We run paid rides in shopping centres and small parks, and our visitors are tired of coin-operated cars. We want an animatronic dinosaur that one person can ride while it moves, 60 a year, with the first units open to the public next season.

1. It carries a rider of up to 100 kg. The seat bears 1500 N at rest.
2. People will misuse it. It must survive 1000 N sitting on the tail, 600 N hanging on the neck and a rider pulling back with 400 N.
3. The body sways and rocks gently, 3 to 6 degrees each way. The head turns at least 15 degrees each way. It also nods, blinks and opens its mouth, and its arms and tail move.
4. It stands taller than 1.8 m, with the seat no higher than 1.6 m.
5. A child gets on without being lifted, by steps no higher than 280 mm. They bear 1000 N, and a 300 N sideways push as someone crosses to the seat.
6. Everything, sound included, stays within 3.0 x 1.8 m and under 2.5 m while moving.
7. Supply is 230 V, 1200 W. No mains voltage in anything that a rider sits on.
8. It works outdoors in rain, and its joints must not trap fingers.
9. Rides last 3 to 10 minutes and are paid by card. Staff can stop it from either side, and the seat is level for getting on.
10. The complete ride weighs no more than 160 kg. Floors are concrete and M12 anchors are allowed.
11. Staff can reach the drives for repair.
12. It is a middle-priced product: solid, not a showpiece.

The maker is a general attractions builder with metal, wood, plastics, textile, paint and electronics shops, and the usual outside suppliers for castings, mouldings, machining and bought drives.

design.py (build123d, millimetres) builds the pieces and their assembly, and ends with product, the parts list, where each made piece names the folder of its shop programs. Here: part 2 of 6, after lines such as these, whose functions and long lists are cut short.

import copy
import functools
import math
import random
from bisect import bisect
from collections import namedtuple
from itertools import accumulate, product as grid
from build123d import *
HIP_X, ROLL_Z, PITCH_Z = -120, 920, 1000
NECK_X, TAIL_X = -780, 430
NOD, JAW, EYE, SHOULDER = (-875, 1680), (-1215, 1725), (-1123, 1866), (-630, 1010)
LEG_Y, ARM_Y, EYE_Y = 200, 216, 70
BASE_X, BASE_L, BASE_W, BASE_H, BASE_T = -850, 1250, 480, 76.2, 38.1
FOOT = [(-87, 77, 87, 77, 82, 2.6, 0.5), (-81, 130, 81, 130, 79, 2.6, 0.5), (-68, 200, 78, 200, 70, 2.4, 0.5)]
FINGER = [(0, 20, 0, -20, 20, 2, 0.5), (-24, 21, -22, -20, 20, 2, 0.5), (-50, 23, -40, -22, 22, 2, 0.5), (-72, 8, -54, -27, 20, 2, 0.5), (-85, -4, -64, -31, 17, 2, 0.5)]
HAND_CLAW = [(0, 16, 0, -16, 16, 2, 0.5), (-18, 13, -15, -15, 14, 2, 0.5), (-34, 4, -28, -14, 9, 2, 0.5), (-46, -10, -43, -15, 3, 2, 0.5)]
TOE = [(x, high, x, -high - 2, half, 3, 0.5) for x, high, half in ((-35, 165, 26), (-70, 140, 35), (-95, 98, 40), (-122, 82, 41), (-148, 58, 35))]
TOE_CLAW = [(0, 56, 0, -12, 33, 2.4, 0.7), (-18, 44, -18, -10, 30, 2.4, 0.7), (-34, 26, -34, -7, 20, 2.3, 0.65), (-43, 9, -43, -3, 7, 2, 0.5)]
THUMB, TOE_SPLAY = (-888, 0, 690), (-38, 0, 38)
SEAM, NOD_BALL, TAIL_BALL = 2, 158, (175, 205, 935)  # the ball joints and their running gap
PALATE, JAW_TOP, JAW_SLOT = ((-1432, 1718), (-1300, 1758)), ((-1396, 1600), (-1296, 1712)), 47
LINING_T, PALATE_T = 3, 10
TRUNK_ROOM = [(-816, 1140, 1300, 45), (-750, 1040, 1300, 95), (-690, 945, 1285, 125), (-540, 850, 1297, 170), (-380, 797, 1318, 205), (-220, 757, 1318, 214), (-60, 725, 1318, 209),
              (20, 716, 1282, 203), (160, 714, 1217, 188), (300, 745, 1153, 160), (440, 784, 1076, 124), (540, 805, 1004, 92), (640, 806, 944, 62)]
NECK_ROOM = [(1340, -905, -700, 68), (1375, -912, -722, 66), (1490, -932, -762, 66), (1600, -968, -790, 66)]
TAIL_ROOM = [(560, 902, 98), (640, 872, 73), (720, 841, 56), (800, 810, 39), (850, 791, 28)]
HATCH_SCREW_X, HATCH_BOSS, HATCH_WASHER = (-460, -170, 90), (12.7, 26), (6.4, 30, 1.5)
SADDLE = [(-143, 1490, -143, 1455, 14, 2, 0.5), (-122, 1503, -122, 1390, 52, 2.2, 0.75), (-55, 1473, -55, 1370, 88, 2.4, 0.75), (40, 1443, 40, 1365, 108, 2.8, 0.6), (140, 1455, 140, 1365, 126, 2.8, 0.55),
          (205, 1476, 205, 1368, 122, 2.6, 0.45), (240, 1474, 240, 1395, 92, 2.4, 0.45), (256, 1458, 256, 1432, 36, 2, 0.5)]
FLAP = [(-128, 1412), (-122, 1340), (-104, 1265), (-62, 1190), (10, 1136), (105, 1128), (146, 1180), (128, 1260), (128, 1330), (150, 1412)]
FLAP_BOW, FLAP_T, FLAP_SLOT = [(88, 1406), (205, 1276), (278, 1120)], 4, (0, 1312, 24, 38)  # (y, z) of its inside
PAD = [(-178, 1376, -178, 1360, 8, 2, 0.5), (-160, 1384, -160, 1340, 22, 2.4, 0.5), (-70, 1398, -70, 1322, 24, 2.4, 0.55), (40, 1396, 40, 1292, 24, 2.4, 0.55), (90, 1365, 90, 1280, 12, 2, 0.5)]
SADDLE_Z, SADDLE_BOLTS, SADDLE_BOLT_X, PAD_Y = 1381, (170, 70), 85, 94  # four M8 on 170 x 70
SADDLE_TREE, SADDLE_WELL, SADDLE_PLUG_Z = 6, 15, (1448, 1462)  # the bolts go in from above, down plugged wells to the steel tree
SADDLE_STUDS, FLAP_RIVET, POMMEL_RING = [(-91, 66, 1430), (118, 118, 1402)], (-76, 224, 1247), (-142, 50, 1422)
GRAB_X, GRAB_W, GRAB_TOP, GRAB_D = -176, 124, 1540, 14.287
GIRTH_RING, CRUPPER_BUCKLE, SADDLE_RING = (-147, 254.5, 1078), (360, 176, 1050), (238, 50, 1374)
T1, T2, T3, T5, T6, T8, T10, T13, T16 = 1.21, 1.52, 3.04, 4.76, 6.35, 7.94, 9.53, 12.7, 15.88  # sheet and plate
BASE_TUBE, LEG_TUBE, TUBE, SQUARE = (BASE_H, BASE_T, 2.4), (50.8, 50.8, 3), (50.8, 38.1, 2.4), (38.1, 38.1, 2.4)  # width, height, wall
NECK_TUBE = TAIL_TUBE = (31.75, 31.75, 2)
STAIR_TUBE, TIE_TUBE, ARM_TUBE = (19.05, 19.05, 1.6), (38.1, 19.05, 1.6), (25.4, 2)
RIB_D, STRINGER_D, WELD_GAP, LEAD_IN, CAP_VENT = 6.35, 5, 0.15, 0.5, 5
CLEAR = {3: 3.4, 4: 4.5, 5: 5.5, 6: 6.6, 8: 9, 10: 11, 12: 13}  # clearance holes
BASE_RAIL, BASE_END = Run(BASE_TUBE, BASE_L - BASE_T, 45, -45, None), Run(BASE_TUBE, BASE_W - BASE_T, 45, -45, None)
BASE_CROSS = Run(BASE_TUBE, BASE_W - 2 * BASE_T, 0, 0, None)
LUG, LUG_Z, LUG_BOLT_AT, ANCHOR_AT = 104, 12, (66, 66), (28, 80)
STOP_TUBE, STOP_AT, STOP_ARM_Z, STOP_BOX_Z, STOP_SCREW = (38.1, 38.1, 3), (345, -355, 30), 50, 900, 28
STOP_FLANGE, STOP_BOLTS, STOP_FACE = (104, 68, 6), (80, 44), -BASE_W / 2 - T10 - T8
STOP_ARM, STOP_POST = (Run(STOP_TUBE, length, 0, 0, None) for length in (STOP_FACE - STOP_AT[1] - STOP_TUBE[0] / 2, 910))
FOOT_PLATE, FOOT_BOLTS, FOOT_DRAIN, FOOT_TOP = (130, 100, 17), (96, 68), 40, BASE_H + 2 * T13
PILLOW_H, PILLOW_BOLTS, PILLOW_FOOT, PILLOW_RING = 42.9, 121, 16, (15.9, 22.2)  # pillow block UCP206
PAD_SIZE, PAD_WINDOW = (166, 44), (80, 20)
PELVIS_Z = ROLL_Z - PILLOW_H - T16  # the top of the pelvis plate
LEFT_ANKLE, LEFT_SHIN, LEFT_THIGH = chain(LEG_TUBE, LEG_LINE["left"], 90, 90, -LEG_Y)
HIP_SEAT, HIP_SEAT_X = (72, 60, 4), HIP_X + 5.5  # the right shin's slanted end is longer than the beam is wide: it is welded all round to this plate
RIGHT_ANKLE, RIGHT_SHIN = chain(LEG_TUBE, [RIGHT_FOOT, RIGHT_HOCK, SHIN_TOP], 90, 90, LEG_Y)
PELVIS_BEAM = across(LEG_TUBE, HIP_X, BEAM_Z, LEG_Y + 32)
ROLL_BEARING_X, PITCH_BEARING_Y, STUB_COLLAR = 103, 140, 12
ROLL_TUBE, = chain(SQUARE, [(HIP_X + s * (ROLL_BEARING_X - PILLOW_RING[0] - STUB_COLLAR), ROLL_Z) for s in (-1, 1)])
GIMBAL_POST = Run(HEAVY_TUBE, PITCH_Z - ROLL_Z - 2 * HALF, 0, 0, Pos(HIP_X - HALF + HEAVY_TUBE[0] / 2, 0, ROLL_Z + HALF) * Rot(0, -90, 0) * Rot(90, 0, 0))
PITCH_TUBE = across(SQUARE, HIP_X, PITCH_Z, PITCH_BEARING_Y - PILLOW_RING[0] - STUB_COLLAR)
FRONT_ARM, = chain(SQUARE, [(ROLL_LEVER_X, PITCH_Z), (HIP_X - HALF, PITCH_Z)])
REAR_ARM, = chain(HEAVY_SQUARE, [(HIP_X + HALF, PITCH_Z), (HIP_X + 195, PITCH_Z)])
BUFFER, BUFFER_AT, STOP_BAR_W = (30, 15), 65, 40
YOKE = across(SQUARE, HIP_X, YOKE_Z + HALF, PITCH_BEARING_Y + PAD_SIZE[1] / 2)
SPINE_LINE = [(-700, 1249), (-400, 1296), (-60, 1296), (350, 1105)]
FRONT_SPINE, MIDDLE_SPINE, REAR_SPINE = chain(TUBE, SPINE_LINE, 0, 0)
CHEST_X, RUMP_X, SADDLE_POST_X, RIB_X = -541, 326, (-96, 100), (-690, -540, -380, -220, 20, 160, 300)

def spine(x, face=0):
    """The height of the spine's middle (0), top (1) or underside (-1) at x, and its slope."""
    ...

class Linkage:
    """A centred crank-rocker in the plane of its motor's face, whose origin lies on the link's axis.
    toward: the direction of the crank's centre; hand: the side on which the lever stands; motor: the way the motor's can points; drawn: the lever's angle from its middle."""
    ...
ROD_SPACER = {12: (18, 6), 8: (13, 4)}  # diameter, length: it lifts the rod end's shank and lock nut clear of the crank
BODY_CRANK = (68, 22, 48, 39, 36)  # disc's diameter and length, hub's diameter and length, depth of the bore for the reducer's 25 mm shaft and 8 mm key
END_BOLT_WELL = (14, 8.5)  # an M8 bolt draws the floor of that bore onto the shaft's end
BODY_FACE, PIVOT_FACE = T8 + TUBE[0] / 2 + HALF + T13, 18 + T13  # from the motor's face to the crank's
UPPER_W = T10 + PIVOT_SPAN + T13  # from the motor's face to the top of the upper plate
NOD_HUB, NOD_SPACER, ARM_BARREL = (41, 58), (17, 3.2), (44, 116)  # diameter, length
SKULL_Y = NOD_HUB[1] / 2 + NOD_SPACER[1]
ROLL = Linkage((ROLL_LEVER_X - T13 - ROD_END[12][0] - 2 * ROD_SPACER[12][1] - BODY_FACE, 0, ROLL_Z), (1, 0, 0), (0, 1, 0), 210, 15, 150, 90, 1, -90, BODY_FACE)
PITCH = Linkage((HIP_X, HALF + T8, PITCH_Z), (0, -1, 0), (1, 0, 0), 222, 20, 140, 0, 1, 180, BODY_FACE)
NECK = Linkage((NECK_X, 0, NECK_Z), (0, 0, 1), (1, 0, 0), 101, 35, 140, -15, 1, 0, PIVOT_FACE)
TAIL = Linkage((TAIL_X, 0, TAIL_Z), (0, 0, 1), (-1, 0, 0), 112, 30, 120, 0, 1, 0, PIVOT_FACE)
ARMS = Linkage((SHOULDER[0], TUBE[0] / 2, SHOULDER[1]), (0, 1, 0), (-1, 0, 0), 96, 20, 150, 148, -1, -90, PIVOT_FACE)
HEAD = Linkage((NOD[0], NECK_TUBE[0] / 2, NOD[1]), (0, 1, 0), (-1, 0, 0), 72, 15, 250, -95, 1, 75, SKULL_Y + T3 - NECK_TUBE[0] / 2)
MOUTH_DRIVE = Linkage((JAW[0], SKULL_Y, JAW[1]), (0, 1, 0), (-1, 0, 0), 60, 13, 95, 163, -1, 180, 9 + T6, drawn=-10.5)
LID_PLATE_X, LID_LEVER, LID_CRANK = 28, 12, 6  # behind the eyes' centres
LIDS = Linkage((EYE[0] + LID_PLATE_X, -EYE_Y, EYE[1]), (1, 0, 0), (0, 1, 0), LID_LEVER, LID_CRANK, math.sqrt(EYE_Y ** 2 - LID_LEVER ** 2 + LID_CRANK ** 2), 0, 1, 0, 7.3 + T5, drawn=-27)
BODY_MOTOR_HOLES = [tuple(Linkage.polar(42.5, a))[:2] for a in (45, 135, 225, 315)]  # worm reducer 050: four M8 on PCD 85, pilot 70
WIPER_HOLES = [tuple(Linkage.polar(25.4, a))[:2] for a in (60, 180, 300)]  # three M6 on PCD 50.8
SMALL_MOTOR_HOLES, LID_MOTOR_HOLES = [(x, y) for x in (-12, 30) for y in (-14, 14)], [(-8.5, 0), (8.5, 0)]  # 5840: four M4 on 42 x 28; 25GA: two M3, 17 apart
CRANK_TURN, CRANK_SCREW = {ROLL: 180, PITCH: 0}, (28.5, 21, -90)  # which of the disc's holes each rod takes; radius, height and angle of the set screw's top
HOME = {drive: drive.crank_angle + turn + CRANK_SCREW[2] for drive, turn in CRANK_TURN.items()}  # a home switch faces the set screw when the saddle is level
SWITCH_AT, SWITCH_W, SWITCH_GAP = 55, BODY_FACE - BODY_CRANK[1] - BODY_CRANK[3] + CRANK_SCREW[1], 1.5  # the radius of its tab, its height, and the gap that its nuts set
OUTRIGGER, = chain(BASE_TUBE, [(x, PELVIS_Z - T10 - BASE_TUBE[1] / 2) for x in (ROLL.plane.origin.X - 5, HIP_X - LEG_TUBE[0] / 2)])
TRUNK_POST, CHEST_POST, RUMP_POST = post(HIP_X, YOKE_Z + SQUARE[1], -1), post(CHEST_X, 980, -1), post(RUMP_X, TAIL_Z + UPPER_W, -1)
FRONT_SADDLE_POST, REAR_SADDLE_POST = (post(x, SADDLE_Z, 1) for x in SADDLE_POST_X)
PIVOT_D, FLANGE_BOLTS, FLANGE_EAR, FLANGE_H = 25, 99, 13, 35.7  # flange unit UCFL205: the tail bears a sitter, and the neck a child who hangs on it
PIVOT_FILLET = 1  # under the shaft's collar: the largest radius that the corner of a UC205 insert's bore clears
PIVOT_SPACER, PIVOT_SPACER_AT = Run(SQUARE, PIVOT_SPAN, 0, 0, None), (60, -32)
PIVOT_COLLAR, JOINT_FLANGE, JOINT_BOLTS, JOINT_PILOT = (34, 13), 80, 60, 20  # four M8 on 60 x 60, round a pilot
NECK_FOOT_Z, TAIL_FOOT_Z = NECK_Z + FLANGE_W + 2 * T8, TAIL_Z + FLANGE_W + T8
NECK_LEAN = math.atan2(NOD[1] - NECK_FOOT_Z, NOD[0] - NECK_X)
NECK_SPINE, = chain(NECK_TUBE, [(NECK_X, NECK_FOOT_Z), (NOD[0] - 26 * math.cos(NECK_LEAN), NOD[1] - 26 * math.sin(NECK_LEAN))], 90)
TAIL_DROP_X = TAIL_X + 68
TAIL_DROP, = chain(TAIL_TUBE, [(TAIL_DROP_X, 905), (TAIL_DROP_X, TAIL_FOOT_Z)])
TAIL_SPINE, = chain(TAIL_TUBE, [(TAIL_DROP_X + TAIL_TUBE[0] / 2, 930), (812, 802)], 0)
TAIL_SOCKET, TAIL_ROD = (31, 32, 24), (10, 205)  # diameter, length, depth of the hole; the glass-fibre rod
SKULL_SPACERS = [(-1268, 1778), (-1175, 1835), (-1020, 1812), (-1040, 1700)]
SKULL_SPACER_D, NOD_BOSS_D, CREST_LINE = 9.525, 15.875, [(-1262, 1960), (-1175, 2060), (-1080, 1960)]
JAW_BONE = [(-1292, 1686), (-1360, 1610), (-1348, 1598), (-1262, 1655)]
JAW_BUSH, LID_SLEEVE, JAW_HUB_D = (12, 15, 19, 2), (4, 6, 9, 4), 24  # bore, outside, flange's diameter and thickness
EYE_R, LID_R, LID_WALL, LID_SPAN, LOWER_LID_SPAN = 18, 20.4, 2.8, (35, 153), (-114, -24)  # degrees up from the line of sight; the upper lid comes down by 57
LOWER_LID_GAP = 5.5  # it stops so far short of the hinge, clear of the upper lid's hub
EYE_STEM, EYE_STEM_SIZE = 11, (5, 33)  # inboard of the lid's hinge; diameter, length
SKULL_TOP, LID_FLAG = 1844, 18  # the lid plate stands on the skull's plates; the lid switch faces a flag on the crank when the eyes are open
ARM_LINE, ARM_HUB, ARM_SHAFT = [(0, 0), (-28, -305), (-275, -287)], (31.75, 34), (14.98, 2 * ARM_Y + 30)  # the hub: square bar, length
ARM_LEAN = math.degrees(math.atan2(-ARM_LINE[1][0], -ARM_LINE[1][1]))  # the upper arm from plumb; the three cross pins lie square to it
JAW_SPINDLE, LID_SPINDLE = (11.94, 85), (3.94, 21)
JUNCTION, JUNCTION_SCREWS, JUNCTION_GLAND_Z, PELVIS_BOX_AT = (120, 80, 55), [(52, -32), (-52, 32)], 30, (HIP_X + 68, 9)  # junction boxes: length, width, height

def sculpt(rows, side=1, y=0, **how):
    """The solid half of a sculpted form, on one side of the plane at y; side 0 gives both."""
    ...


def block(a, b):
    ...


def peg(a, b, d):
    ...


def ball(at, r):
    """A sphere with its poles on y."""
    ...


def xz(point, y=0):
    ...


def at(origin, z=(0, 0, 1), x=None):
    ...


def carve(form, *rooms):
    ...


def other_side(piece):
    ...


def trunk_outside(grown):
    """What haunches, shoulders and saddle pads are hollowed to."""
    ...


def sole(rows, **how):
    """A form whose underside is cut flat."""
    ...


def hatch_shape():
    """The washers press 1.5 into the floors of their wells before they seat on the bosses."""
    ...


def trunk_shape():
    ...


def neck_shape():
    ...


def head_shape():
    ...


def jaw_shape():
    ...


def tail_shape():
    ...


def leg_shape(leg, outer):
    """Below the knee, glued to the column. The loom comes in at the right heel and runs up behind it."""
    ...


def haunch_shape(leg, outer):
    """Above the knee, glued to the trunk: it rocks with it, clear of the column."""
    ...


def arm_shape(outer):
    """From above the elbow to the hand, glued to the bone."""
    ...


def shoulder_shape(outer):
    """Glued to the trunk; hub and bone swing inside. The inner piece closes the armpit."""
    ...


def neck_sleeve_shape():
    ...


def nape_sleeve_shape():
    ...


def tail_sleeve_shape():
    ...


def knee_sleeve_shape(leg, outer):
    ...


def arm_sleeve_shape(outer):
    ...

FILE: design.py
def toes_shape():
    with BuildPart() as part:
        with PolarLocations(0, len(TOE_SPLAY), TOE_SPLAY[0], TOE_SPLAY[-1] - TOE_SPLAY[0], endpoint=True):
            add(sole(TOE, step=8))
    ankle = [(a, b - FOOT[0][1], c, d - FOOT[0][1], *rest) for a, b, c, d, *rest in [(-88, 67, 88, 67, 82, 2.6, 0.5), *FOOT[1:], (-62, 260, 80, 260, 68, 2.4, 0.5)]]
    return part.solid(), [sculpt(ankle, side=0, grown=-0.5)]


def skin(shape):
    form, rooms = shape
    return carve(form, *rooms)


@functools.cache
def make_trunk_skin_left():
    return skin(trunk_shape())


@functools.cache
def make_neck_skin_left():
    return skin(neck_shape())


@functools.cache
def make_head_skin_left():
    return skin(head_shape())


@functools.cache
def make_jaw_skin_left():
    return skin(jaw_shape())


@functools.cache
def make_tail_skin_left():
    return skin(tail_shape())


@functools.cache
def make_outer_arm_skin_left():
    return skin(arm_shape(outer=True))


@functools.cache
def make_inner_arm_skin_left():
    return skin(arm_shape(outer=False))


def make_belly_hatch():
    return skin(hatch_shape())


def make_trunk_skin_right():
    return other_side(make_trunk_skin_left())


def make_neck_skin_right():
    return other_side(make_neck_skin_left())


def make_head_skin_right():
    return other_side(make_head_skin_left())


def make_jaw_skin_right():
    return other_side(make_jaw_skin_left())


def make_tail_skin_right():
    return other_side(make_tail_skin_left())


def make_outer_arm_skin_right():
    return other_side(make_outer_arm_skin_left())


def make_inner_arm_skin_right():
    return other_side(make_inner_arm_skin_left())


def make_outer_leg_skin_left():
    return skin(leg_shape("left", outer=True))


def make_inner_leg_skin_left():
    return skin(leg_shape("left", outer=False))


def make_outer_leg_skin_right():
    return skin(leg_shape("right", outer=True))


def make_inner_leg_skin_right():
    return skin(leg_shape("right", outer=False))


def make_outer_haunch_skin_left():
    return skin(haunch_shape("left", outer=True))


def make_outer_knee_sleeve_left():
    return skin(knee_sleeve_shape("left", outer=True))


def make_inner_haunch_skin_left():
    return skin(haunch_shape("left", outer=False))


def make_inner_knee_sleeve_left():
    return skin(knee_sleeve_shape("left", outer=False))


def make_outer_haunch_skin_right():
    return skin(haunch_shape("right", outer=True))


def make_outer_knee_sleeve_right():
    return skin(knee_sleeve_shape("right", outer=True))


def make_inner_haunch_skin_right():
    return skin(haunch_shape("right", outer=False))


def make_inner_knee_sleeve_right():
    return skin(knee_sleeve_shape("right", outer=False))


@functools.cache
def make_shoulder_skin_left():
    return skin(shoulder_shape(outer=True))


def make_shoulder_skin_right():
    return other_side(make_shoulder_skin_left())


@functools.cache
def make_armpit_skin_left():
    return skin(shoulder_shape(outer=False))


def make_armpit_skin_right():
    return other_side(make_armpit_skin_left())


@functools.cache
def make_outer_arm_sleeve_left():
    return skin(arm_sleeve_shape(outer=True))


def make_outer_arm_sleeve_right():
    return other_side(make_outer_arm_sleeve_left())


@functools.cache
def make_inner_arm_sleeve_left():
    return skin(arm_sleeve_shape(outer=False))


def make_inner_arm_sleeve_right():
    return other_side(make_inner_arm_sleeve_left())


@functools.cache
def make_neck_sleeve_left():
    return skin(neck_sleeve_shape())


def make_neck_sleeve_right():
    return other_side(make_neck_sleeve_left())


@functools.cache
def make_nape_sleeve_left():
    return skin(nape_sleeve_shape())


def make_nape_sleeve_right():
    return other_side(make_nape_sleeve_left())


@functools.cache
def make_tail_sleeve_left():
    return skin(tail_sleeve_shape())


def make_tail_sleeve_right():
    return other_side(make_tail_sleeve_left())


def make_toes():
    return skin(toes_shape())


def make_finger():
    return sculpt(FINGER, side=0, step=7)


def make_hand_claw():
    return sculpt(HAND_CLAW, side=0, step=5)


def make_toe_claw():
    return sole(TOE_CLAW, step=6)


def lining(length, half, tip, thickness):
    """A tongue-shaped sheet along x, round at its start."""
    with BuildPart() as part:
        with BuildSketch():
            add(belt((tip, 0, tip), (length - 6, 6 - half, 6), (length - 6, half - 6, 6)))
        extrude(amount=thickness)
    return part.part


def make_palate():
    return lining(math.dist(*PALATE) - 30, JAW_SLOT - 4, 34, PALATE_T)


def make_tongue():
    return lining(math.dist(*JAW_TOP) - 14, 37, 24, LINING_T)


def make_cheek_lining():
    with BuildPart() as part:
        with BuildSketch():
            add(belt((4, 0, 4), (48, -22, 4), (60, 40, 4), (2, 34, 4)))
        extrude(amount=2)
    return part.part


# ================================================================ ways of making a piece from stock
def belt(*circles):
    """The outline that a belt takes round circles (x, y, radius), listed anticlockwise."""
    lines = []
    for (x0, y0, r0), (x1, y1, r1) in zip(circles, circles[1:] + circles[:1]):
        a = math.atan2(y1 - y0, x1 - x0) - math.acos((r0 - r1) / math.hypot(x1 - x0, y1 - y0))
        lines.append((Vector(x0 + r0 * math.cos(a), y0 + r0 * math.sin(a)), Vector(x1 + r1 * math.cos(a), y1 + r1 * math.sin(a))))
    arcs = [Edge.make_tangent_arc(b, b - a, c) for (a, b), (c, _) in zip(lines, lines[1:] + lines[:1])]
    return Face(Wire([e for line, arc in zip(lines, arcs) for e in (Edge.make_line(*line), arc)]))


def plate(outline, thickness, holes=(), cross=(), lead=0):
    """A flat piece with holes (point, diameter), and holes (from, to, diameter) across the middle of its thickness. lead: the diameter of a bore at the origin with a lead-in at both ends."""
    with BuildPart() as part:
        with BuildSketch():
            add(outline)
            for point, d in [*holes, *[((0, 0), lead)] * bool(lead)]:
                with Locations(tuple(point)[:2]):
                    Circle(d / 2, mode=Mode.SUBTRACT)
        extrude(amount=thickness)
        if lead:
            chamfer([edge for edge in part.edges().filter_by(GeomType.CIRCLE) if abs(2 * edge.radius - lead) < 0.001 and math.hypot(*tuple(edge.arc_center)[:2]) < 0.001], LEAD_IN)
        for a, b, d in cross:
            add(peg((*a, thickness / 2), (*b, thickness / 2), d), mode=Mode.SUBTRACT)
    return part.part


def pattern(x, y):
    return [(i * x / 2, j * y / 2) for i in (-1, 1) for j in (-1, 1)]


def sawn(run, holes=()):
    """A length of box tube with its slanted ends, and holes (from, to, diameter)."""
    wide, high, wall = run.section
    with BuildPart() as part:
        with BuildSketch(Plane.YZ.offset(-high)):
            RectangleRounded(wide, high, 1.5 * wall)
            RectangleRounded(wide - 2 * wall, high - 2 * wall, 0.5 * wall, mode=Mode.SUBTRACT)
        extrude(amount=run.length + 2 * high)
        for x, slant, keep in ((0, run.start, Keep.TOP), (run.length, run.end, Keep.BOTTOM)):
            split(bisect_by=Plane((x, 0, 0), z_dir=(1, 0, -math.tan(math.radians(slant)))), keep=keep)
        for hole in holes:
            add(peg(*hole), mode=Mode.SUBTRACT)
    return part.part


def end_cap(run):
    """It keeps the end of a twisted tube square. It covers half of the wall, for a corner weld, and has a vent."""
    wide, high, wall = run.section
    return plate(RectangleRounded(wide - wall, high - wall, wall), T2, [((0, 0), CAP_VENT)])


def rod(d, length):
    with BuildPart() as part:
        Cylinder(d / 2, length, align=(Align.CENTER, Align.CENTER, Align.MIN))
    return part.part


def bent(path, d, wall=0):
    """Rod or tube along a path of straights and arcs."""
    with BuildPart() as part:
        with BuildSketch(Plane(path @ 0, z_dir=path % 0)):
            Circle(d / 2)
            if wall:
                Circle(d / 2 - wall, mode=Mode.SUBTRACT)
        sweep(path=path)
    return part.solid()


def trail(start, heading, *moves):
    """A flat path: each move is a straight (length) or a bend (angle, radius); a positive angle turns left."""
    point, way, edges = Vector(start), Vector(1, 0).rotate(Axis.Z, heading), []
    for move in moves:
        if isinstance(move, tuple):
            centre = point + way.rotate(Axis.Z, math.copysign(90, move[0])) * move[1]
            edges.append(Edge.make_three_point_arc(*(centre + (point - centre).rotate(Axis.Z, move[0] * f) for f in (0, 0.5, 1))))
            way = way.rotate(Axis.Z, move[0])
        else:
            edges.append(Edge.make_line(point, point + way * move))
        point = edges[-1] @ 1
    return Wire(edges)


def rounded_path(points, radius):
    """A path through points, with bends of that radius."""
    points, edges = [Vector(p) for p in points], []
    last = points[0]
    for a, b, c in zip(points, points[1:], points[2:]):
        u, v = (b - a).normalized(), (c - b).normalized()
        cut = radius * math.tan(math.radians(u.get_angle(v)) / 2)
        edges += [Edge.make_line(last, b - u * cut), Edge.make_tangent_arc(b - u * cut, u, last := b + v * cut)]
    return Wire(edges + [Edge.make_line(last, points[-1])])


def turned(steps, bores=(), holes=(), edge=0.5):
    """A round piece on z = 0: steps and bores are (diameter, length), from below; a bore of 0 is solid. The ends are chamfered."""
    def side(parts, way):
        tops = list(accumulate(length for _, length in parts))
        points = [p for (d, length), top in zip(parts, tops) for p in ((d / 2, top - length), (d / 2, top))]
        (r0, _), (r1, top) = points[0], points[-1]
        return ([(r0 - way * edge, 0), (r0, edge)] if r0 else points[:1]) + points[1:-1] + ([(r1, top - edge), (r1 - way * edge, top)] if r1 else points[-1:])
    with BuildPart() as part:
        with BuildSketch(Plane.XZ):
            Polygon(*side(steps, 1), *side(bores or [(0, sum(length for _, length in steps))], -1)[::-1], align=None)
        revolve(axis=Axis.Z)
        for hole in holes:
            add(peg(*hole), mode=Mode.SUBTRACT)
    return part.part


def motor_holes(drive, holes, d, pilot):
    """The holes for a drive's motor, in the drive's plane."""
    return [(drive.centre, pilot), *((drive.centre + Vector(p).rotate(Axis.Z, drive.motor), d) for p in holes)]


def circle_at(point, r):
    return (*tuple(point)[:2], r)


# ================================================================ base, legs and pelvis
def make_near_rail():
    return sawn(BASE_RAIL)


def make_far_rail():
    return sawn(BASE_RAIL)


def make_tie_lug():
    return plate(RectangleRounded(TIE_TUBE[0], TIE_TUBE[0], 4), T13, [((0, 0), 10)])


def make_stop_seat():
    return plate(RectangleRounded(*STOP_FLANGE), T10, [(p, 8) for p in pattern(*STOP_BOLTS)])


def make_stop_flange():
    return plate(RectangleRounded(*STOP_FLANGE), T8, [(p, CLEAR[8]) for p in pattern(*STOP_BOLTS)])


def make_stop_arm():
    return sawn(STOP_ARM)


def make_stop_post():
    """Behind the stop box it has a hole for the cable and two for screws."""
    z = STOP_BOX_Z - STOP_AT[2]
    return sawn(STOP_POST, [((z + off, 0, 0), (z + off, -STOP_TUBE[0], 0), d) for off, d in ((0, 14), (-STOP_SCREW, 4), (STOP_SCREW, 4))])


def make_stop_post_cap():
    """It has no vent, and keeps the rain out."""
    side = STOP_TUBE[0] - STOP_TUBE[2]
    return plate(RectangleRounded(side, side, STOP_TUBE[2]), T2)


def make_base_end():
    return sawn(BASE_END)


def make_base_cross_member():
    return sawn(BASE_CROSS, [((BASE_CROSS.length / 2, 0, 0), (BASE_CROSS.length / 2, BASE_H, 0), 5)])  # a vent underneath


def make_anchor_lug():
    return plate(belt((2, 2, 2), (LUG_BOLT_AT[0], 4, 4), (*LUG_BOLT_AT, 18), (*ANCHOR_AT, 21), (4, LUG - 6, 4)), T8, [(LUG_BOLT_AT, CLEAR[12]), (ANCHOR_AT, 14)])


def make_foot_seat():
    return plate(RectangleRounded(*FOOT_PLATE), T13, [*((p, 12) for p in pattern(*FOOT_BOLTS)), ((0, 0), FOOT_DRAIN)])


def make_foot_plate():
    return plate(RectangleRounded(*FOOT_PLATE), T13, [*((p, CLEAR[12]) for p in pattern(*FOOT_BOLTS)), ((0, 0), FOOT_DRAIN)])


def make_left_ankle():
    return sawn(LEFT_ANKLE)


def make_left_shin():
    return sawn(LEFT_SHIN)


def make_left_thigh():
    return sawn(LEFT_THIGH)


def make_right_ankle():
    return sawn(RIGHT_ANKLE)


def make_right_shin():
    return sawn(RIGHT_SHIN)


def make_knee_plate():
    return plate(SlotOverall(76, 22), T3)


def make_pelvis_beam():
    return sawn(PELVIS_BEAM)


def make_beam_cap():
    return end_cap(PELVIS_BEAM)


def make_outrigger():
    return sawn(OUTRIGGER)


def make_outrigger_cap():
    return end_cap(OUTRIGGER)


def make_hip_seat():
    return plate(RectangleRounded(*HIP_SEAT), T3)


def make_pelvis_plate():
    front, rear, half = ROLL.plane.origin.X - HIP_X - 8, ROLL_BEARING_X + 36, PAD_SIZE[0] / 2 + 7
    outline = belt((front + 8, -62, 8), (-rear + 8, 8 - half, 8), (rear - 8, 8 - half, 8), (rear - 8, half - 8, 8), (-rear + 8, half - 8, 8), (front + 8, 62, 8))
    tips = [(p, 16) for p in pattern(2 * ROLL_BEARING_X, PILLOW_BOLTS)]  # room for the ends of the pillow blocks' screws
    return plate(outline, T10, [*tips, ((0, 0), 40), ((front + 50, -10), 50), *(((PELVIS_BOX_AT[0] - HIP_X + y, PELVIS_BOX_AT[1] + x), 4) for x, y in JUNCTION_SCREWS)])


def make_bearing_pad():
    return plate(RectangleRounded(*PAD_SIZE, 4) - SlotOverall(*PAD_WINDOW), T16, [((x, 0), 14) for x in (-PILLOW_BOLTS / 2, PILLOW_BOLTS / 2)])


def under_tab(drive):
    return circle_at(drive.centre + Linkage.polar(SWITCH_AT, HOME[drive]), 14)


def make_roll_motor_stand():
    foot = PELVIS_Z - ROLL_Z
    outline = belt((-60, foot + 2, 2), (60, foot + 2, 2), under_tab(ROLL), circle_at(ROLL.centre, 54))
    return plate(outline, T8, [*motor_holes(ROLL, BODY_MOTOR_HOLES, CLEAR[8], 70.5), ((0, 5), 70), ((0, 100), 70), ((0, 175), 40)])


def make_stand_gusset():
    return plate(belt((2, 2, 2), (60, 2, 2), (10, 248, 2), (2, 248, 2)), T5)


def make_switch_tab():
    return plate(belt((2, -10, 2), (SWITCH_W - T8, 0, 13), (2, 10, 2)), T5, [((SWITCH_W - T8, 0), 12.5)])


# ================================================================ gimbal
def make_roll_tube():
    return sawn(ROLL_TUBE)


def make_gimbal_post():
    return sawn(GIMBAL_POST)


def make_pitch_tube():
    return sawn(PITCH_TUBE)


def make_front_arm():
    return sawn(FRONT_ARM)


def make_rear_arm():
    return sawn(REAR_ARM)


def make_rear_arm_cap():
    return end_cap(REAR_ARM)


STUB = [(33, 10), (44, STUB_COLLAR), (29.98, 41)]  # its spigot centres it in the tube


def make_stub_shaft():
    return turned(STUB, edge=1)


def make_stop_bar():
    return plate(SlotCenterToCenter(2 * BUFFER_AT, STOP_BAR_W), T16, [((x, 0), 8) for x in (-BUFFER_AT, BUFFER_AT)])


def make_roll_lever():
    return plate(belt((0, PITCH_Z - ROLL_Z + 3, 32), circle_at(ROLL.pin, 18)), T13, [(ROLL.pin, 12)])


def make_pitch_motor_plate():
    outline = belt((95, -14, 5), circle_at(PITCH.centre, 54), under_tab(PITCH), (95, 14, 5))
    return plate(outline, T8, motor_holes(PITCH, BODY_MOTOR_HOLES, CLEAR[8], 70.5))


KEYWAY, KEYWAY_RELIEF, CRANK_HOLE_DEPTH = (8, 15.8, 30), 9, 20  # width, from the axis, length; the keyway runs out in a cross hole


def body_crank_blank():
    disc, disc_l, hub, hub_l, deep = BODY_CRANK
    return turned([(hub, hub_l), (disc, disc_l)], [(25, deep), (0, disc_l + hub_l - deep)], edge=1)


def make_body_crank():
    """One disc for both body drives: the rod takes the hole of its own throw."""
    hub, top = BODY_CRANK[2], BODY_CRANK[1] + BODY_CRANK[3]
    pins = [((x, 0, top), (x, 0, top - CRANK_HOLE_DEPTH), 12) for x in (PITCH.crank, -ROLL.crank)]
    crosswise = [((0, 0, CRANK_SCREW[1]), (0, -hub, CRANK_SCREW[1]), 8), ((0, 0, KEYWAY[2]), (hub, 0, KEYWAY[2]), KEYWAY_RELIEF)]
    end_bolt = [((0, 0, 1), (0, 0, top), CLEAR[8]), ((0, 0, top - END_BOLT_WELL[1]), (0, 0, top), END_BOLT_WELL[0])]
    with BuildPart() as part:
        add(body_crank_blank())
        add([peg(*hole) for hole in pins + crosswise + end_bolt], mode=Mode.SUBTRACT)
        add(block((0, -KEYWAY[0] / 2, 0), (KEYWAY[1], KEYWAY[0] / 2, KEYWAY[2])), mode=Mode.SUBTRACT)
    return part.part


def make_large_rod_spacer():
    return turned([ROD_SPACER[12]], [(12.2, ROD_SPACER[12][1])], edge=0.3)


def make_small_rod_spacer():
    return turned([ROD_SPACER[8]], [(8.2, ROD_SPACER[8][1])], edge=0.3)


# ================================================================ trunk frame
def make_yoke():
    return sawn(YOKE)


def make_trunk_post():
    return sawn(TRUNK_POST)


def make_box_strip():
    """It carries the trunk's junction box."""
    (x, y), _ = JUNCTION_SCREWS
    return plate(belt((x, y, 8), (x, 8, 8), (-x, -y, 8), (-x, -8, 8)), T3, [(p, 4) for p in JUNCTION_SCREWS])


def make_front_spine():
    return sawn(FRONT_SPINE)


def make_middle_spine():
    return sawn(MIDDLE_SPINE)


def make_rear_spine():
    return sawn(REAR_SPINE)


def make_chest_post():
    return sawn(CHEST_POST)


def make_rump_post():
    return sawn(RUMP_POST)


def make_front_saddle_post():
    return sawn(FRONT_SADDLE_POST)


def make_rear_saddle_post():
    return sawn(REAR_SADDLE_POST)


def make_saddle_plate():
    rear, half = SADDLE_BOLT_X + SADDLE_BOLTS[0] / 2, SADDLE_BOLTS[1] / 2
    outline = belt((GRAB_X, -GRAB_W / 2, 12), (rear, -half, 16), (rear, half, 16), (GRAB_X, GRAB_W / 2, 12))
    return plate(outline, T8, [*((p, 8) for p in SADDLE_HOLES), ((-38, 0), 56), ((42, 0), 56), ((150, 0), 40)])


def grab_loop_path():
    leg = GRAB_TOP - SADDLE_Z - T8 - GRAB_W / 2 - GRAB_D / 2
    return trail((GRAB_W / 2, 0), 90, leg, (180, GRAB_W / 2), leg)


def make_grab_loop():
    return bent(grab_loop_path(), GRAB_D)


def make_pitch_lug():
    x, z = PITCH.pin.X, PITCH.pin.Y
    tops = [(x + u, spine(HIP_X + x + u)[0] - PITCH_Z + 4, 6) for u in (8, -38)]
    return plate(belt((x, z, 18), *tops), T13, [(PITCH.pin, 12)])


def rib_line(x):
    """The bottom, top and half width of the rib's centre line at x: it presses 0.5 into the foam."""
    _, low, _, half = next(row for row in TRUNK_ROOM if row[0] == x)
    return low + RIB_D / 2 - 0.5, spine(x, 1)[0] - 9, half - RIB_D / 2 + 0.5


def rib_path(x):
    """Half a hoop, from the side of the spine to the side of the keel rod."""
    low, high, half = rib_line(x)
    top, foot = TUBE[0] / 2 + WELD_GAP, RIB_D / 2 + WELD_GAP
    upper, lower = half - top - 15, half - foot - 15
    return trail((top, high), 0, 15, (-90, upper), high - low - upper - lower, (-90, lower), 15)


def make_rib_a():
    return bent(rib_path(RIB_X[0]), RIB_D)


def make_rib_b():
    return bent(rib_path(RIB_X[1]), RIB_D)


def make_rib_c():
    return bent(rib_path(RIB_X[2]), RIB_D)


def make_rib_d():
    return bent(rib_path(RIB_X[3]), RIB_D)


def make_rib_e():
    return bent(rib_path(RIB_X[4]), RIB_D)


def make_rib_f():
    return bent(rib_path(RIB_X[5]), RIB_D)


def make_rib_g():
    return bent(rib_path(RIB_X[6]), RIB_D)


def keel_path():
    points = [(x, rib_line(x)[0]) for x in RIB_X]
    return rounded_path([Vector(points[0]) * 1.08 - Vector(points[1]) * 0.08, *points[1:-1], Vector(points[-1]) * 1.08 - Vector(points[-2]) * 0.08], 20)


def make_keel_rod():
    return bent(keel_path(), RIB_D)


def hatch_seats():
    """The lower ends of the bosses that hang from the keel rod."""
    seats = []
    for x in HATCH_SCREW_X:
        (a, b), (c, d) = ((rib, rib_line(rib)[0]) for rib in RIB_X[bisect(RIB_X, x) - 1:][:2])
        slope = (d - b) / (c - a)
        seats.append((x, 0, b + slope * (x + HATCH_BOSS[0] / 2 - a) - RIB_D / 2 * math.hypot(1, slope) - HATCH_BOSS[1]))
    return seats


def make_hatch_boss():
    return tapped_rod(*HATCH_BOSS, 6, 16)


def stringer_path():
    points = [(x, rib_line(x)[2] + (RIB_D + STRINGER_D) / 2 + WELD_GAP) for x in RIB_X[1:-1]]
    return rounded_path([Vector(points[0]) * 1.08 - Vector(points[1]) * 0.08, *points[1:-1], Vector(points[-1]) * 1.08 - Vector(points[-2]) * 0.08], 20)


def make_flank_stringer():
    return bent(stringer_path(), STRINGER_D)


# ================================================================ pivots of neck and tail
def pivot_plate(thickness, circles, holes=()):
    """A plate for a flange unit, which runs out through more circles toward its motor."""
    ears = [(0, FLANGE_BOLTS / 2, 16), (0, 0, 34), (0, -FLANGE_BOLTS / 2, 16)]
    return plate(belt(*ears, *circles), thickness, [((0, 0), PIVOT_D + 6), *((ear[:2], 12) for ear in ears[::2]), *holes])


def make_neck_lower_plate():
    reach = CHEST_X - TUBE[1] / 2 - NECK_X - 3
    return pivot_plate(T10, [circle_at(NECK.centre, 40), (reach, -25, 3), (reach, 22, 3)], [*motor_holes(NECK, WIPER_HOLES, CLEAR[6], 25), ((100, 12), 44)])


def make_neck_upper_plate():
    reach = SPINE_LINE[0][0] - NECK_X - 3
    return pivot_plate(T13, [(reach, -52, 3), (reach, 24, 3)])


def make_tail_lower_plate():
    return pivot_plate(T10, [(85, -54, 3), circle_at(TAIL.centre, 38)], motor_holes(TAIL, WIPER_HOLES, CLEAR[6], 25))


def make_tail_upper_plate():
    reach = TAIL_X - RUMP_X + TUBE[1] / 2 + 2
    return pivot_plate(T13, [(85, -56, 3), (reach, -40, 3), (reach, 44, 3)])


def make_pivot_spacer():
    return sawn(PIVOT_SPACER)


PIVOT_SHAFT = [(PIVOT_D - 0.02, UPPER_W + 2 * FLANGE_H + 2), PIVOT_COLLAR, (JOINT_PILOT - 0.2, T8 + 6)]
PIVOT_FOOT, PIN_D = -FLANGE_H - 2, 6  # the shaft's lower end, from the motor's face; the lever's cross pin


def make_pivot_shaft():
    """Turned from 42CrMo4 bar that is sold quenched and tempered. Its collar stands on the upper bearing's ring, where it is bent most."""
    z, (_, shoulder) = PIVOT_FACE - T13 / 2 - PIVOT_FOOT, PIVOT_SHAFT[0]
    with BuildPart() as part:
        add(turned(PIVOT_SHAFT, holes=[((0, -20, z), (0, 20, z), PIN_D)], edge=1))
        fillet(part.edges().filter_by_position(Axis.Z, shoulder - 0.01, shoulder + 0.01).sort_by(SortBy.LENGTH)[0], PIVOT_FILLET)
    return part.part


def make_shaft_flange():
    return plate(RectangleRounded(JOINT_FLANGE, JOINT_FLANGE, 12), T8, [((0, 0), JOINT_PILOT), *((p, 8) for p in pattern(JOINT_BOLTS, JOINT_BOLTS))])


def pivot_lever(drive):
    return plate(belt((0, 0, 20), (drive.lever, 0, 11)), T13, [((drive.lever, 0), 8)], [((0, -30), (0, 30), PIN_D)], PIVOT_D)


def make_neck_lever():
    return pivot_lever(NECK)


def make_tail_lever():
    return pivot_lever(TAIL)


def crank(throw, bore, hub, pin, screw, thickness, *flag):
    """A crank or lever along x, with a set screw from behind for the flat of its shaft."""
    return plate(belt((0, 0, hub), (throw, 0, 1.25 * pin), *flag), thickness, [((throw, 0), pin)], [((0, 0), (-hub - 1, 0), screw)], bore)


def make_neck_crank():
    return crank(NECK.crank, 12, 15, 8, 6, T13)


def make_tail_crank():
    return crank(TAIL.crank, 12, 15, 8, 6, T13)


# ================================================================ neck
def make_neck_foot():
    return plate(RectangleRounded(JOINT_FLANGE, JOINT_FLANGE, 12), T8, [((0, 0), JOINT_PILOT), *((p, CLEAR[8]) for p in pattern(JOINT_BOLTS, JOINT_BOLTS))])


def make_neck_spine():
    return sawn(NECK_SPINE)


def on_neck(way, off=0):
    """A point of the nod drive's plane: so far down the neck's spine, and so far in front of it."""
    return Vector(-way, -off).rotate(Axis.Z, 180 - math.degrees(NECK_LEAN))


def make_nod_motor_plate():
    corners = [circle_at(HEAD.centre + Vector(x, y).rotate(Axis.Z, HEAD.motor), 7) for x, y in ((-15, -15), (33, -15))]
    return plate(belt(*corners, circle_at(on_neck(212, -6), 4), circle_at(on_neck(270, -6), 4)), T3, motor_holes(HEAD, SMALL_MOTOR_HOLES, CLEAR[4], 14))


def make_nod_lug():
    return plate(belt((0, 0, 27), (70, -8, 4), (70, 8, 4)), T3, [((0, 0), NOD_HUB[0] + 0.3)])


def bearing_hub(size, seat, width):
    """A barrel for two ball bearings. Welding draws its seats, so they have play, and the bearings are set against its shoulders in retaining compound."""
    return turned([size], [(seat + 0.04, width), (seat - 4, size[1] - 2 * width), (seat + 0.04, width)])


def make_nod_hub():
    return bearing_hub(NOD_HUB, 32, 10)


def make_nod_sleeve():
    return turned([(NOD_SPACER[0], NOD_HUB[1] - 20)], [(12.2, NOD_HUB[1] - 20)], edge=0.3)


def make_nod_spacer():
    return turned([NOD_SPACER], [(12.2, NOD_SPACER[1])], edge=0.3)


def make_nod_crank():
    return crank(HEAD.crank, 10, 12, 8, 5, T10)


def neck_hoop_path(k):
    _, front, back, half = NECK_ROOM[k]
    r, straight = half - RIB_D / 2 + 0.5, back - front - 2 * half
    return trail((0.3, -r), 0, straight / 2 - 0.3, (180, r), straight, (180, r), straight / 2 - 0.3)


def make_neck_hoop_a():
    return bent(neck_hoop_path(1), RIB_D)


def make_neck_hoop_b():
    return bent(neck_hoop_path(2), RIB_D)


def make_neck_hoop_c():
    return bent(neck_hoop_path(3), RIB_D)


NECK_SPOKE = NECK_ROOM[1][3] - RIB_D + 0.5 - NECK_TUBE[0] / 2 - WELD_GAP

def neck_spoke_place(k, side):
    """A spoke from the side of the spine to the straight of a hoop."""
    z, front, back, half = NECK_ROOM[k]
    x = NECK_X + (z - NECK_FOOT_Z) / math.tan(NECK_LEAN)
    return at((min(x - 4, back - half + 1), side * NECK_TUBE[0] / 2, z), (0, side, 0))


def make_neck_spoke():
    return rod(RIB_D, NECK_SPOKE)


NECK_STRINGER = [((front + back) / 2 + 18, z) for z, front, back, _ in NECK_ROOM[1::2]]


def make_neck_stringer():
    return rod(STRINGER_D, math.dist(*NECK_STRINGER) + 16)


# ================================================================ head; the skull's plates have their origin on the nod axis, x toward the snout
def on_skull(point):
    point = Vector(xz(point)) if len(tuple(point)) == 2 else Vector(point)
    return (NOD[0] - point.X, point.Z - NOD[1])


def skull_plate(holes):
    rim = [(NOD, 20), (HEAD.spot(HEAD.pin), 12), (JAW, 16), *((p, 9) for p in (*SKULL_SPACERS[:2], (EYE[0] + LID_PLATE_X + 10, SKULL_TOP - 9), SKULL_SPACERS[2]))]
    seats = [(NOD, 12.1), (JAW, JAW_BUSH[1]), ((-970, 1720), 68), ((-1090, 1810), 40), ((-1180, 1765), 54), ((-1100, 1712), 34)]
    return plate(belt(*((*on_skull(p), r) for p, r in rim)), T3, [(on_skull(p), d) for p, d in seats + holes])


def make_skull_plate_right():
    holes = [(MOUTH_DRIVE.spot(p), d) for p, d in motor_holes(MOUTH_DRIVE, SMALL_MOTOR_HOLES, CLEAR[4], 14)]
    return skull_plate([*holes, (HEAD.spot(HEAD.pin), 8.4)])


def make_skull_plate_left():
    return skull_plate([((-1112, 1760), 44)])


LID_SWITCH_AT = LIDS.centre + Linkage.polar(LID_FLAG, LIDS.crank_angle + 90)


def make_lid_plate():
    """It stands across the skull, and carries the eyes, the lids and their motor. Its origin is on the left lid's hinge."""
    foot, half = SKULL_TOP - EYE[1] + 2, SKULL_Y + T3
    outline = belt((0, 0, 9), (EYE_Y - half, foot, 2), (EYE_Y + half, foot, 2), (2 * EYE_Y, 0, 9), circle_at(LID_SWITCH_AT, 7))
    eyes = [((EYE_Y + s * (EYE_Y - r), 0), d) for s in (-1, 1) for r, d in ((0, LID_SLEEVE[1]), (EYE_STEM, EYE_STEM_SIZE[0] + 0.1))]
    return plate(outline, T3, [*eyes, *motor_holes(LIDS, LID_MOTOR_HOLES, CLEAR[3], 7.5), (LID_SWITCH_AT, CLEAR[5])])


def make_skull_spacer():
    return rod(SKULL_SPACER_D, 2 * SKULL_Y)


def tapped_rod(d, length, thread, deep):
    """A length of rod with a blind tapped hole in its top."""
    return carve(rod(d, length), peg((0, 0, length), (0, 0, length - deep), thread))


def make_nod_pin_boss():
    """It ties the skull's plates together under the pin of the nod rod."""
    return tapped_rod(NOD_BOSS_D, 2 * SKULL_Y, 8, 18)


def make_eye_stem():
    return rod(*EYE_STEM_SIZE)


def crest_rod_path():
    """An arch from the top of one spacer to the top of the next."""
    points = [Vector(SKULL_SPACERS[1]), *map(Vector, CREST_LINE), Vector(SKULL_SPACERS[2])]
    for end, near in ((0, 1), (-1, -2)):
        points[end] += (points[near] - points[end]).normalized() * (SKULL_SPACER_D / 2 + WELD_GAP)
    return rounded_path(points, 45)


def make_crest_rod():
    return bent(crest_rod_path(), RIB_D)


def make_jaw_bone():
    corners = [(x - JAW[0], z - JAW[1], 2) for x, z in JAW_BONE]
    return plate(belt((0, 0, JAW_HUB_D / 2 + 4), *corners), T3, [((0, 0), JAW_HUB_D + 0.3)])


JAW_HUB_L = 2 * (SKULL_Y - 1) - 0.4


def make_jaw_hub():
    return turned([(JAW_HUB_D, JAW_HUB_L)], [(JAW_BUSH[0], JAW_HUB_L)], [((0, 0, 10), (JAW_HUB_D, 0, 10), 6)])


def bush(bore, outside, flange, thickness):
    return turned([(flange, thickness), (outside + 0.03, T3 + 1)], [(bore, thickness + T3 + 1)], edge=0.2)


def flatted(size, flats, depth):
    """A shaft along z, with flats (middle, length) for set screws on its +x side."""
    d, length = size
    with BuildPart() as part:
        add(turned([size]))
        for z, long in flats:
            add(block((d / 2 - depth, -d, z - long / 2), (d, d, z + long / 2)), mode=Mode.SUBTRACT)
    return part.part


JAW_SPINDLE_Y = SKULL_Y + MOUTH_DRIVE.face - JAW_SPINDLE[1]
JAW_FLATS = [(10 - JAW_HUB_L / 2 - JAW_SPINDLE_Y, 9), (JAW_SPINDLE[1] - 4, 12)]
LID_FLATS = [(LID_SPINDLE[1] - 3, 6)]
FLAT_DEPTH = {"jaw": 1.47, "lid": 0.47}


def make_jaw_spindle():
    return flatted(JAW_SPINDLE, JAW_FLATS, FLAT_DEPTH["jaw"])


def make_lid_spindle():
    return flatted(LID_SPINDLE, LID_FLATS, FLAT_DEPTH["lid"])


def make_jaw_bush():
    return bush(*JAW_BUSH)


def make_lid_sleeve():
    return bush(*LID_SLEEVE)


def make_jaw_crank():
    return crank(MOUTH_DRIVE.crank, 8, 10, 5, 4, T6)


def make_jaw_lever():
    return crank(MOUTH_DRIVE.lever, JAW_BUSH[0], 13, 5, 6, T10)


def make_jaw_link():
    return plate(belt((0, 0, 7), (MOUTH_DRIVE.rod, 0, 7)), T3, [((0, 0), 6.1), ((MOUTH_DRIVE.rod, 0), 6.1)])


def make_lid_crank():
    return crank(LIDS.crank, 4, 6, 3, 3, T5, (0, LID_FLAG, 3))


def make_lid_lever():
    return crank(LIDS.lever, 4, 6, 3, 3, T5)


def make_lid_link():
    return plate(belt((0, 0, 4), (LIDS.rod, 0, 4)), T2, [((0, 0), 4.1), ((LIDS.rod, 0), 4.1)])


def make_lid_spacer():
    """It lifts the right link over the left one."""
    return turned([(7, 2)], [(4.1, 2)], edge=0.2)


def gore(span, inside, gap, outside=LID_R + LID_WALL / 2):
    """A slice of a spherical shell about z, which stops that gap short of its axis; x is the middle of the slice."""
    with BuildPart() as part:
        with BuildSketch(Plane.XZ.rotated((0, 0, (span[0] - span[1]) / 2))):
            Circle(outside)
            Circle(inside, mode=Mode.SUBTRACT)
            with Locations((gap, 0)):
                Rectangle(outside, 3 * outside, align=(Align.MIN, Align.CENTER), mode=Mode.INTERSECT)
        revolve(axis=Axis.Z, revolution_arc=span[1] - span[0])
    return part.part


def make_eyelid():
    """On a hub for its spindle, which ends just short of the sleeve."""
    hub = ((0, 0, EYE_R + 0.6), (0, 0, LID_PLATE_X - 1.3))
    with BuildPart() as part:
        add(gore(LID_SPAN, LID_R - LID_WALL / 2, 1))
        add(peg(*hub, 9))
        add(peg(*hub, 4), mode=Mode.SUBTRACT)
    return part.part


def make_lower_eyelid():
    return gore(LOWER_LID_SPAN, EYE_R + 0.05, LOWER_LID_GAP)


# ================================================================ arms
def make_arm_motor_plate():
    x = SHOULDER[0] - CHEST_X
    outline = belt((0, 0, 30), circle_at(ARMS.centre, 37), (x - 14, -18, 6))
    return plate(outline, T5, [((0, 0), ARM_BARREL[0] + 0.3), *motor_holes(ARMS, WIPER_HOLES, CLEAR[6], 25)])


def make_arm_lug():
    x = SHOULDER[0] - CHEST_X
    return plate(belt((0, 0, 30), (x - 6, 40, 6), (x - 6, -18, 6)), T5, [((0, 0), ARM_BARREL[0] + 0.3)])


def make_arm_barrel():
    return bearing_hub(ARM_BARREL, 35, 11)


ARM_GAP = 2  # from the bearings to the lever and the collar
ARM_PIN_L = ARM_BARREL[1] / 2 + ARM_GAP + T13 - TUBE[0] / 2 - PIVOT_FACE
ARM_PINS = (-ARM_Y, ARM_BARREL[1] / 2 + ARM_GAP + T13 / 2, ARM_Y)


def make_arm_shaft():
    return turned([ARM_SHAFT], holes=[((-20, 0, ARM_SHAFT[1] / 2 + y), (20, 0, ARM_SHAFT[1] / 2 + y), PIN_D) for y in ARM_PINS])


def make_arm_shim():
    return turned([(20, ARM_GAP)], [(15.5, ARM_GAP)], edge=0.2)


def make_arm_sleeve():
    return turned([(20, ARM_BARREL[1] - 22)], [(15.5, ARM_BARREL[1] - 22)], edge=0.3)


def make_arm_crank():
    return crank(ARMS.crank, 12, 15, 8, 6, T13)


def make_arm_lever():
    ends = [tuple(Linkage.polar(r, ARM_LEAN - ARMS.lever_angle))[:2] for r in (-25, 25)]
    return plate(belt((0, 0, 17), (ARMS.lever, 0, 10)), T13, [((ARMS.lever, 0), 8)], [(*ends, PIN_D)], 15)


def make_arm_pin_spacer():
    return turned([(15, ARM_PIN_L), ROD_SPACER[8]], [(8.2, ARM_PIN_L + ROD_SPACER[8][1])], edge=0.3)


def make_arm_hub():
    side, length = ARM_HUB
    return plate(Rectangle(side, side), length, [], [((-side, 0), (side, 0), PIN_D)], 15)


def arm_path():
    points = [Vector(xz(p)) for p in ARM_LINE]
    return rounded_path([points[1].normalized() * ARM_HUB[0] / 2, *points[1:]], 60)


def make_arm_bone():
    return bent(arm_path(), *ARM_TUBE)


# ================================================================ tail
def make_tail_foot():
    corner, reach = JOINT_FLANGE / 2 - 12, TAIL_DROP_X - TAIL_X + TAIL_TUBE[0] / 2 + 2
    outline = belt((-corner, -corner, 12), (corner, -corner, 12), (reach - 3, -20, 3), (reach - 3, 20, 3), (corner, corner, 12), (-corner, corner, 12))
    return plate(outline, T16, [((0, 0), JOINT_PILOT), *((p, CLEAR[8]) for p in pattern(JOINT_BOLTS, JOINT_BOLTS))])


def make_tail_drop():
    return sawn(TAIL_DROP)


def make_tail_spine():
    return sawn(TAIL_SPINE)


def make_tail_socket():
    d, length, deep = TAIL_SOCKET
    return turned([(d, length)], [(0, length - deep), (TAIL_ROD[0] + 0.2, deep)])


def tail_hoop_path(k):
    return trail((0, -(r := TAIL_ROOM[k][2] - RIB_D / 2 + 0.5)), 0, (179.5, r), (179.5, r))


def tail_spoke(k):
    return TAIL_ROOM[k][2] - RIB_D + 0.5 - TAIL_TUBE[0] / 2 - 1.4 * WELD_GAP


def make_tail_hoop_a():
    return bent(tail_hoop_path(1), RIB_D)


def make_tail_spoke_a():
    return rod(RIB_D, tail_spoke(1))


def make_tail_hoop_b():
    return bent(tail_hoop_path(2), RIB_D)


def make_tail_spoke_b():
    return rod(RIB_D, tail_spoke(2))


def make_tail_hoop_c():
    return bent(tail_hoop_path(3), RIB_D)


def make_tail_spoke_c():
    return rod(RIB_D, tail_spoke(3))


TAIL_STRINGER = [Vector(x, 0, z + r + 0.5 + STRINGER_D / 2 + 0.9) for x, z, r in TAIL_ROOM[1:4:2]]


def make_tail_stringer():
    return rod(STRINGER_D, (TAIL_STRINGER[1] - TAIL_STRINGER[0]).length + 16)


# ================================================================ saddle and tack, bought as pony tack
SADDLE_HOLES = [(SADDLE_BOLT_X + x, y) for x, y in pattern(*SADDLE_BOLTS)]
SADDLE_RINGS, GIRTH_RINGS, POMMEL_RINGS = ([at((x, side * y, z), (0, 1, 0)) for side in (-1, 1)] for x, y, z in (SADDLE_RING, GIRTH_RING, POMMEL_RING))
RING_R, RING_D = 19, 7


@functools.cache
def make_saddle_seat():
    top = SADDLE_Z + T8
    with BuildPart() as part:
        add(sculpt(SADDLE, side=0, step=14))
        split(bisect_by=Plane.XY.offset(top))
        for x, y in SADDLE_HOLES:
            add([peg((x, y, top), (x, y, top + SADDLE_TREE), CLEAR[8]), peg((x, y, top + SADDLE_TREE), (x, y, GRAB_TOP), SADDLE_WELL)], mode=Mode.SUBTRACT)
        for (x, y, z), side in grid(SADDLE_STUDS, (-1, 1)):
            add(ball((x, side * y, z), 9))
    return part.solid()


@functools.cache
def make_saddle_flap_left():
    with BuildPart() as part:
        with BuildSketch(Plane.YZ.offset(-200)):
            with BuildLine():
                inside = ThreePointArc(*((-y, z) for y, z in FLAP_BOW))
                outside = ThreePointArc(*((-y - FLAP_T * 0.8, z + FLAP_T * 0.6) for y, z in FLAP_BOW))
                Line(inside @ 0, outside @ 0)
                Line(inside @ 1, outside @ 1)
            make_face()
        extrude(amount=400)
        with BuildSketch(Plane.XZ):
            with BuildLine():
                Spline(*FLAP)
                Line(FLAP[-1], FLAP[0])
            make_face()
            with Locations(FLAP_SLOT[:2]):
                RectangleRounded(*FLAP_SLOT[2:], 5, mode=Mode.SUBTRACT)
        extrude(amount=400, mode=Mode.INTERSECT)
        add(ball((FLAP_RIVET[0], -FLAP_RIVET[1], FLAP_RIVET[2]), 7))
        add(make_saddle_seat(), mode=Mode.SUBTRACT)
    return max(part.solids(), key=lambda s: s.volume)


def make_saddle_flap_right():
    return other_side(make_saddle_flap_left())


@functools.cache
def make_saddle_pad_left():
    return carve(sculpt(PAD, side=0, y=-PAD_Y), trunk_outside(SEAM), make_saddle_seat(), make_saddle_flap_left())


def make_saddle_pad_right():
    return other_side(make_saddle_pad_left())
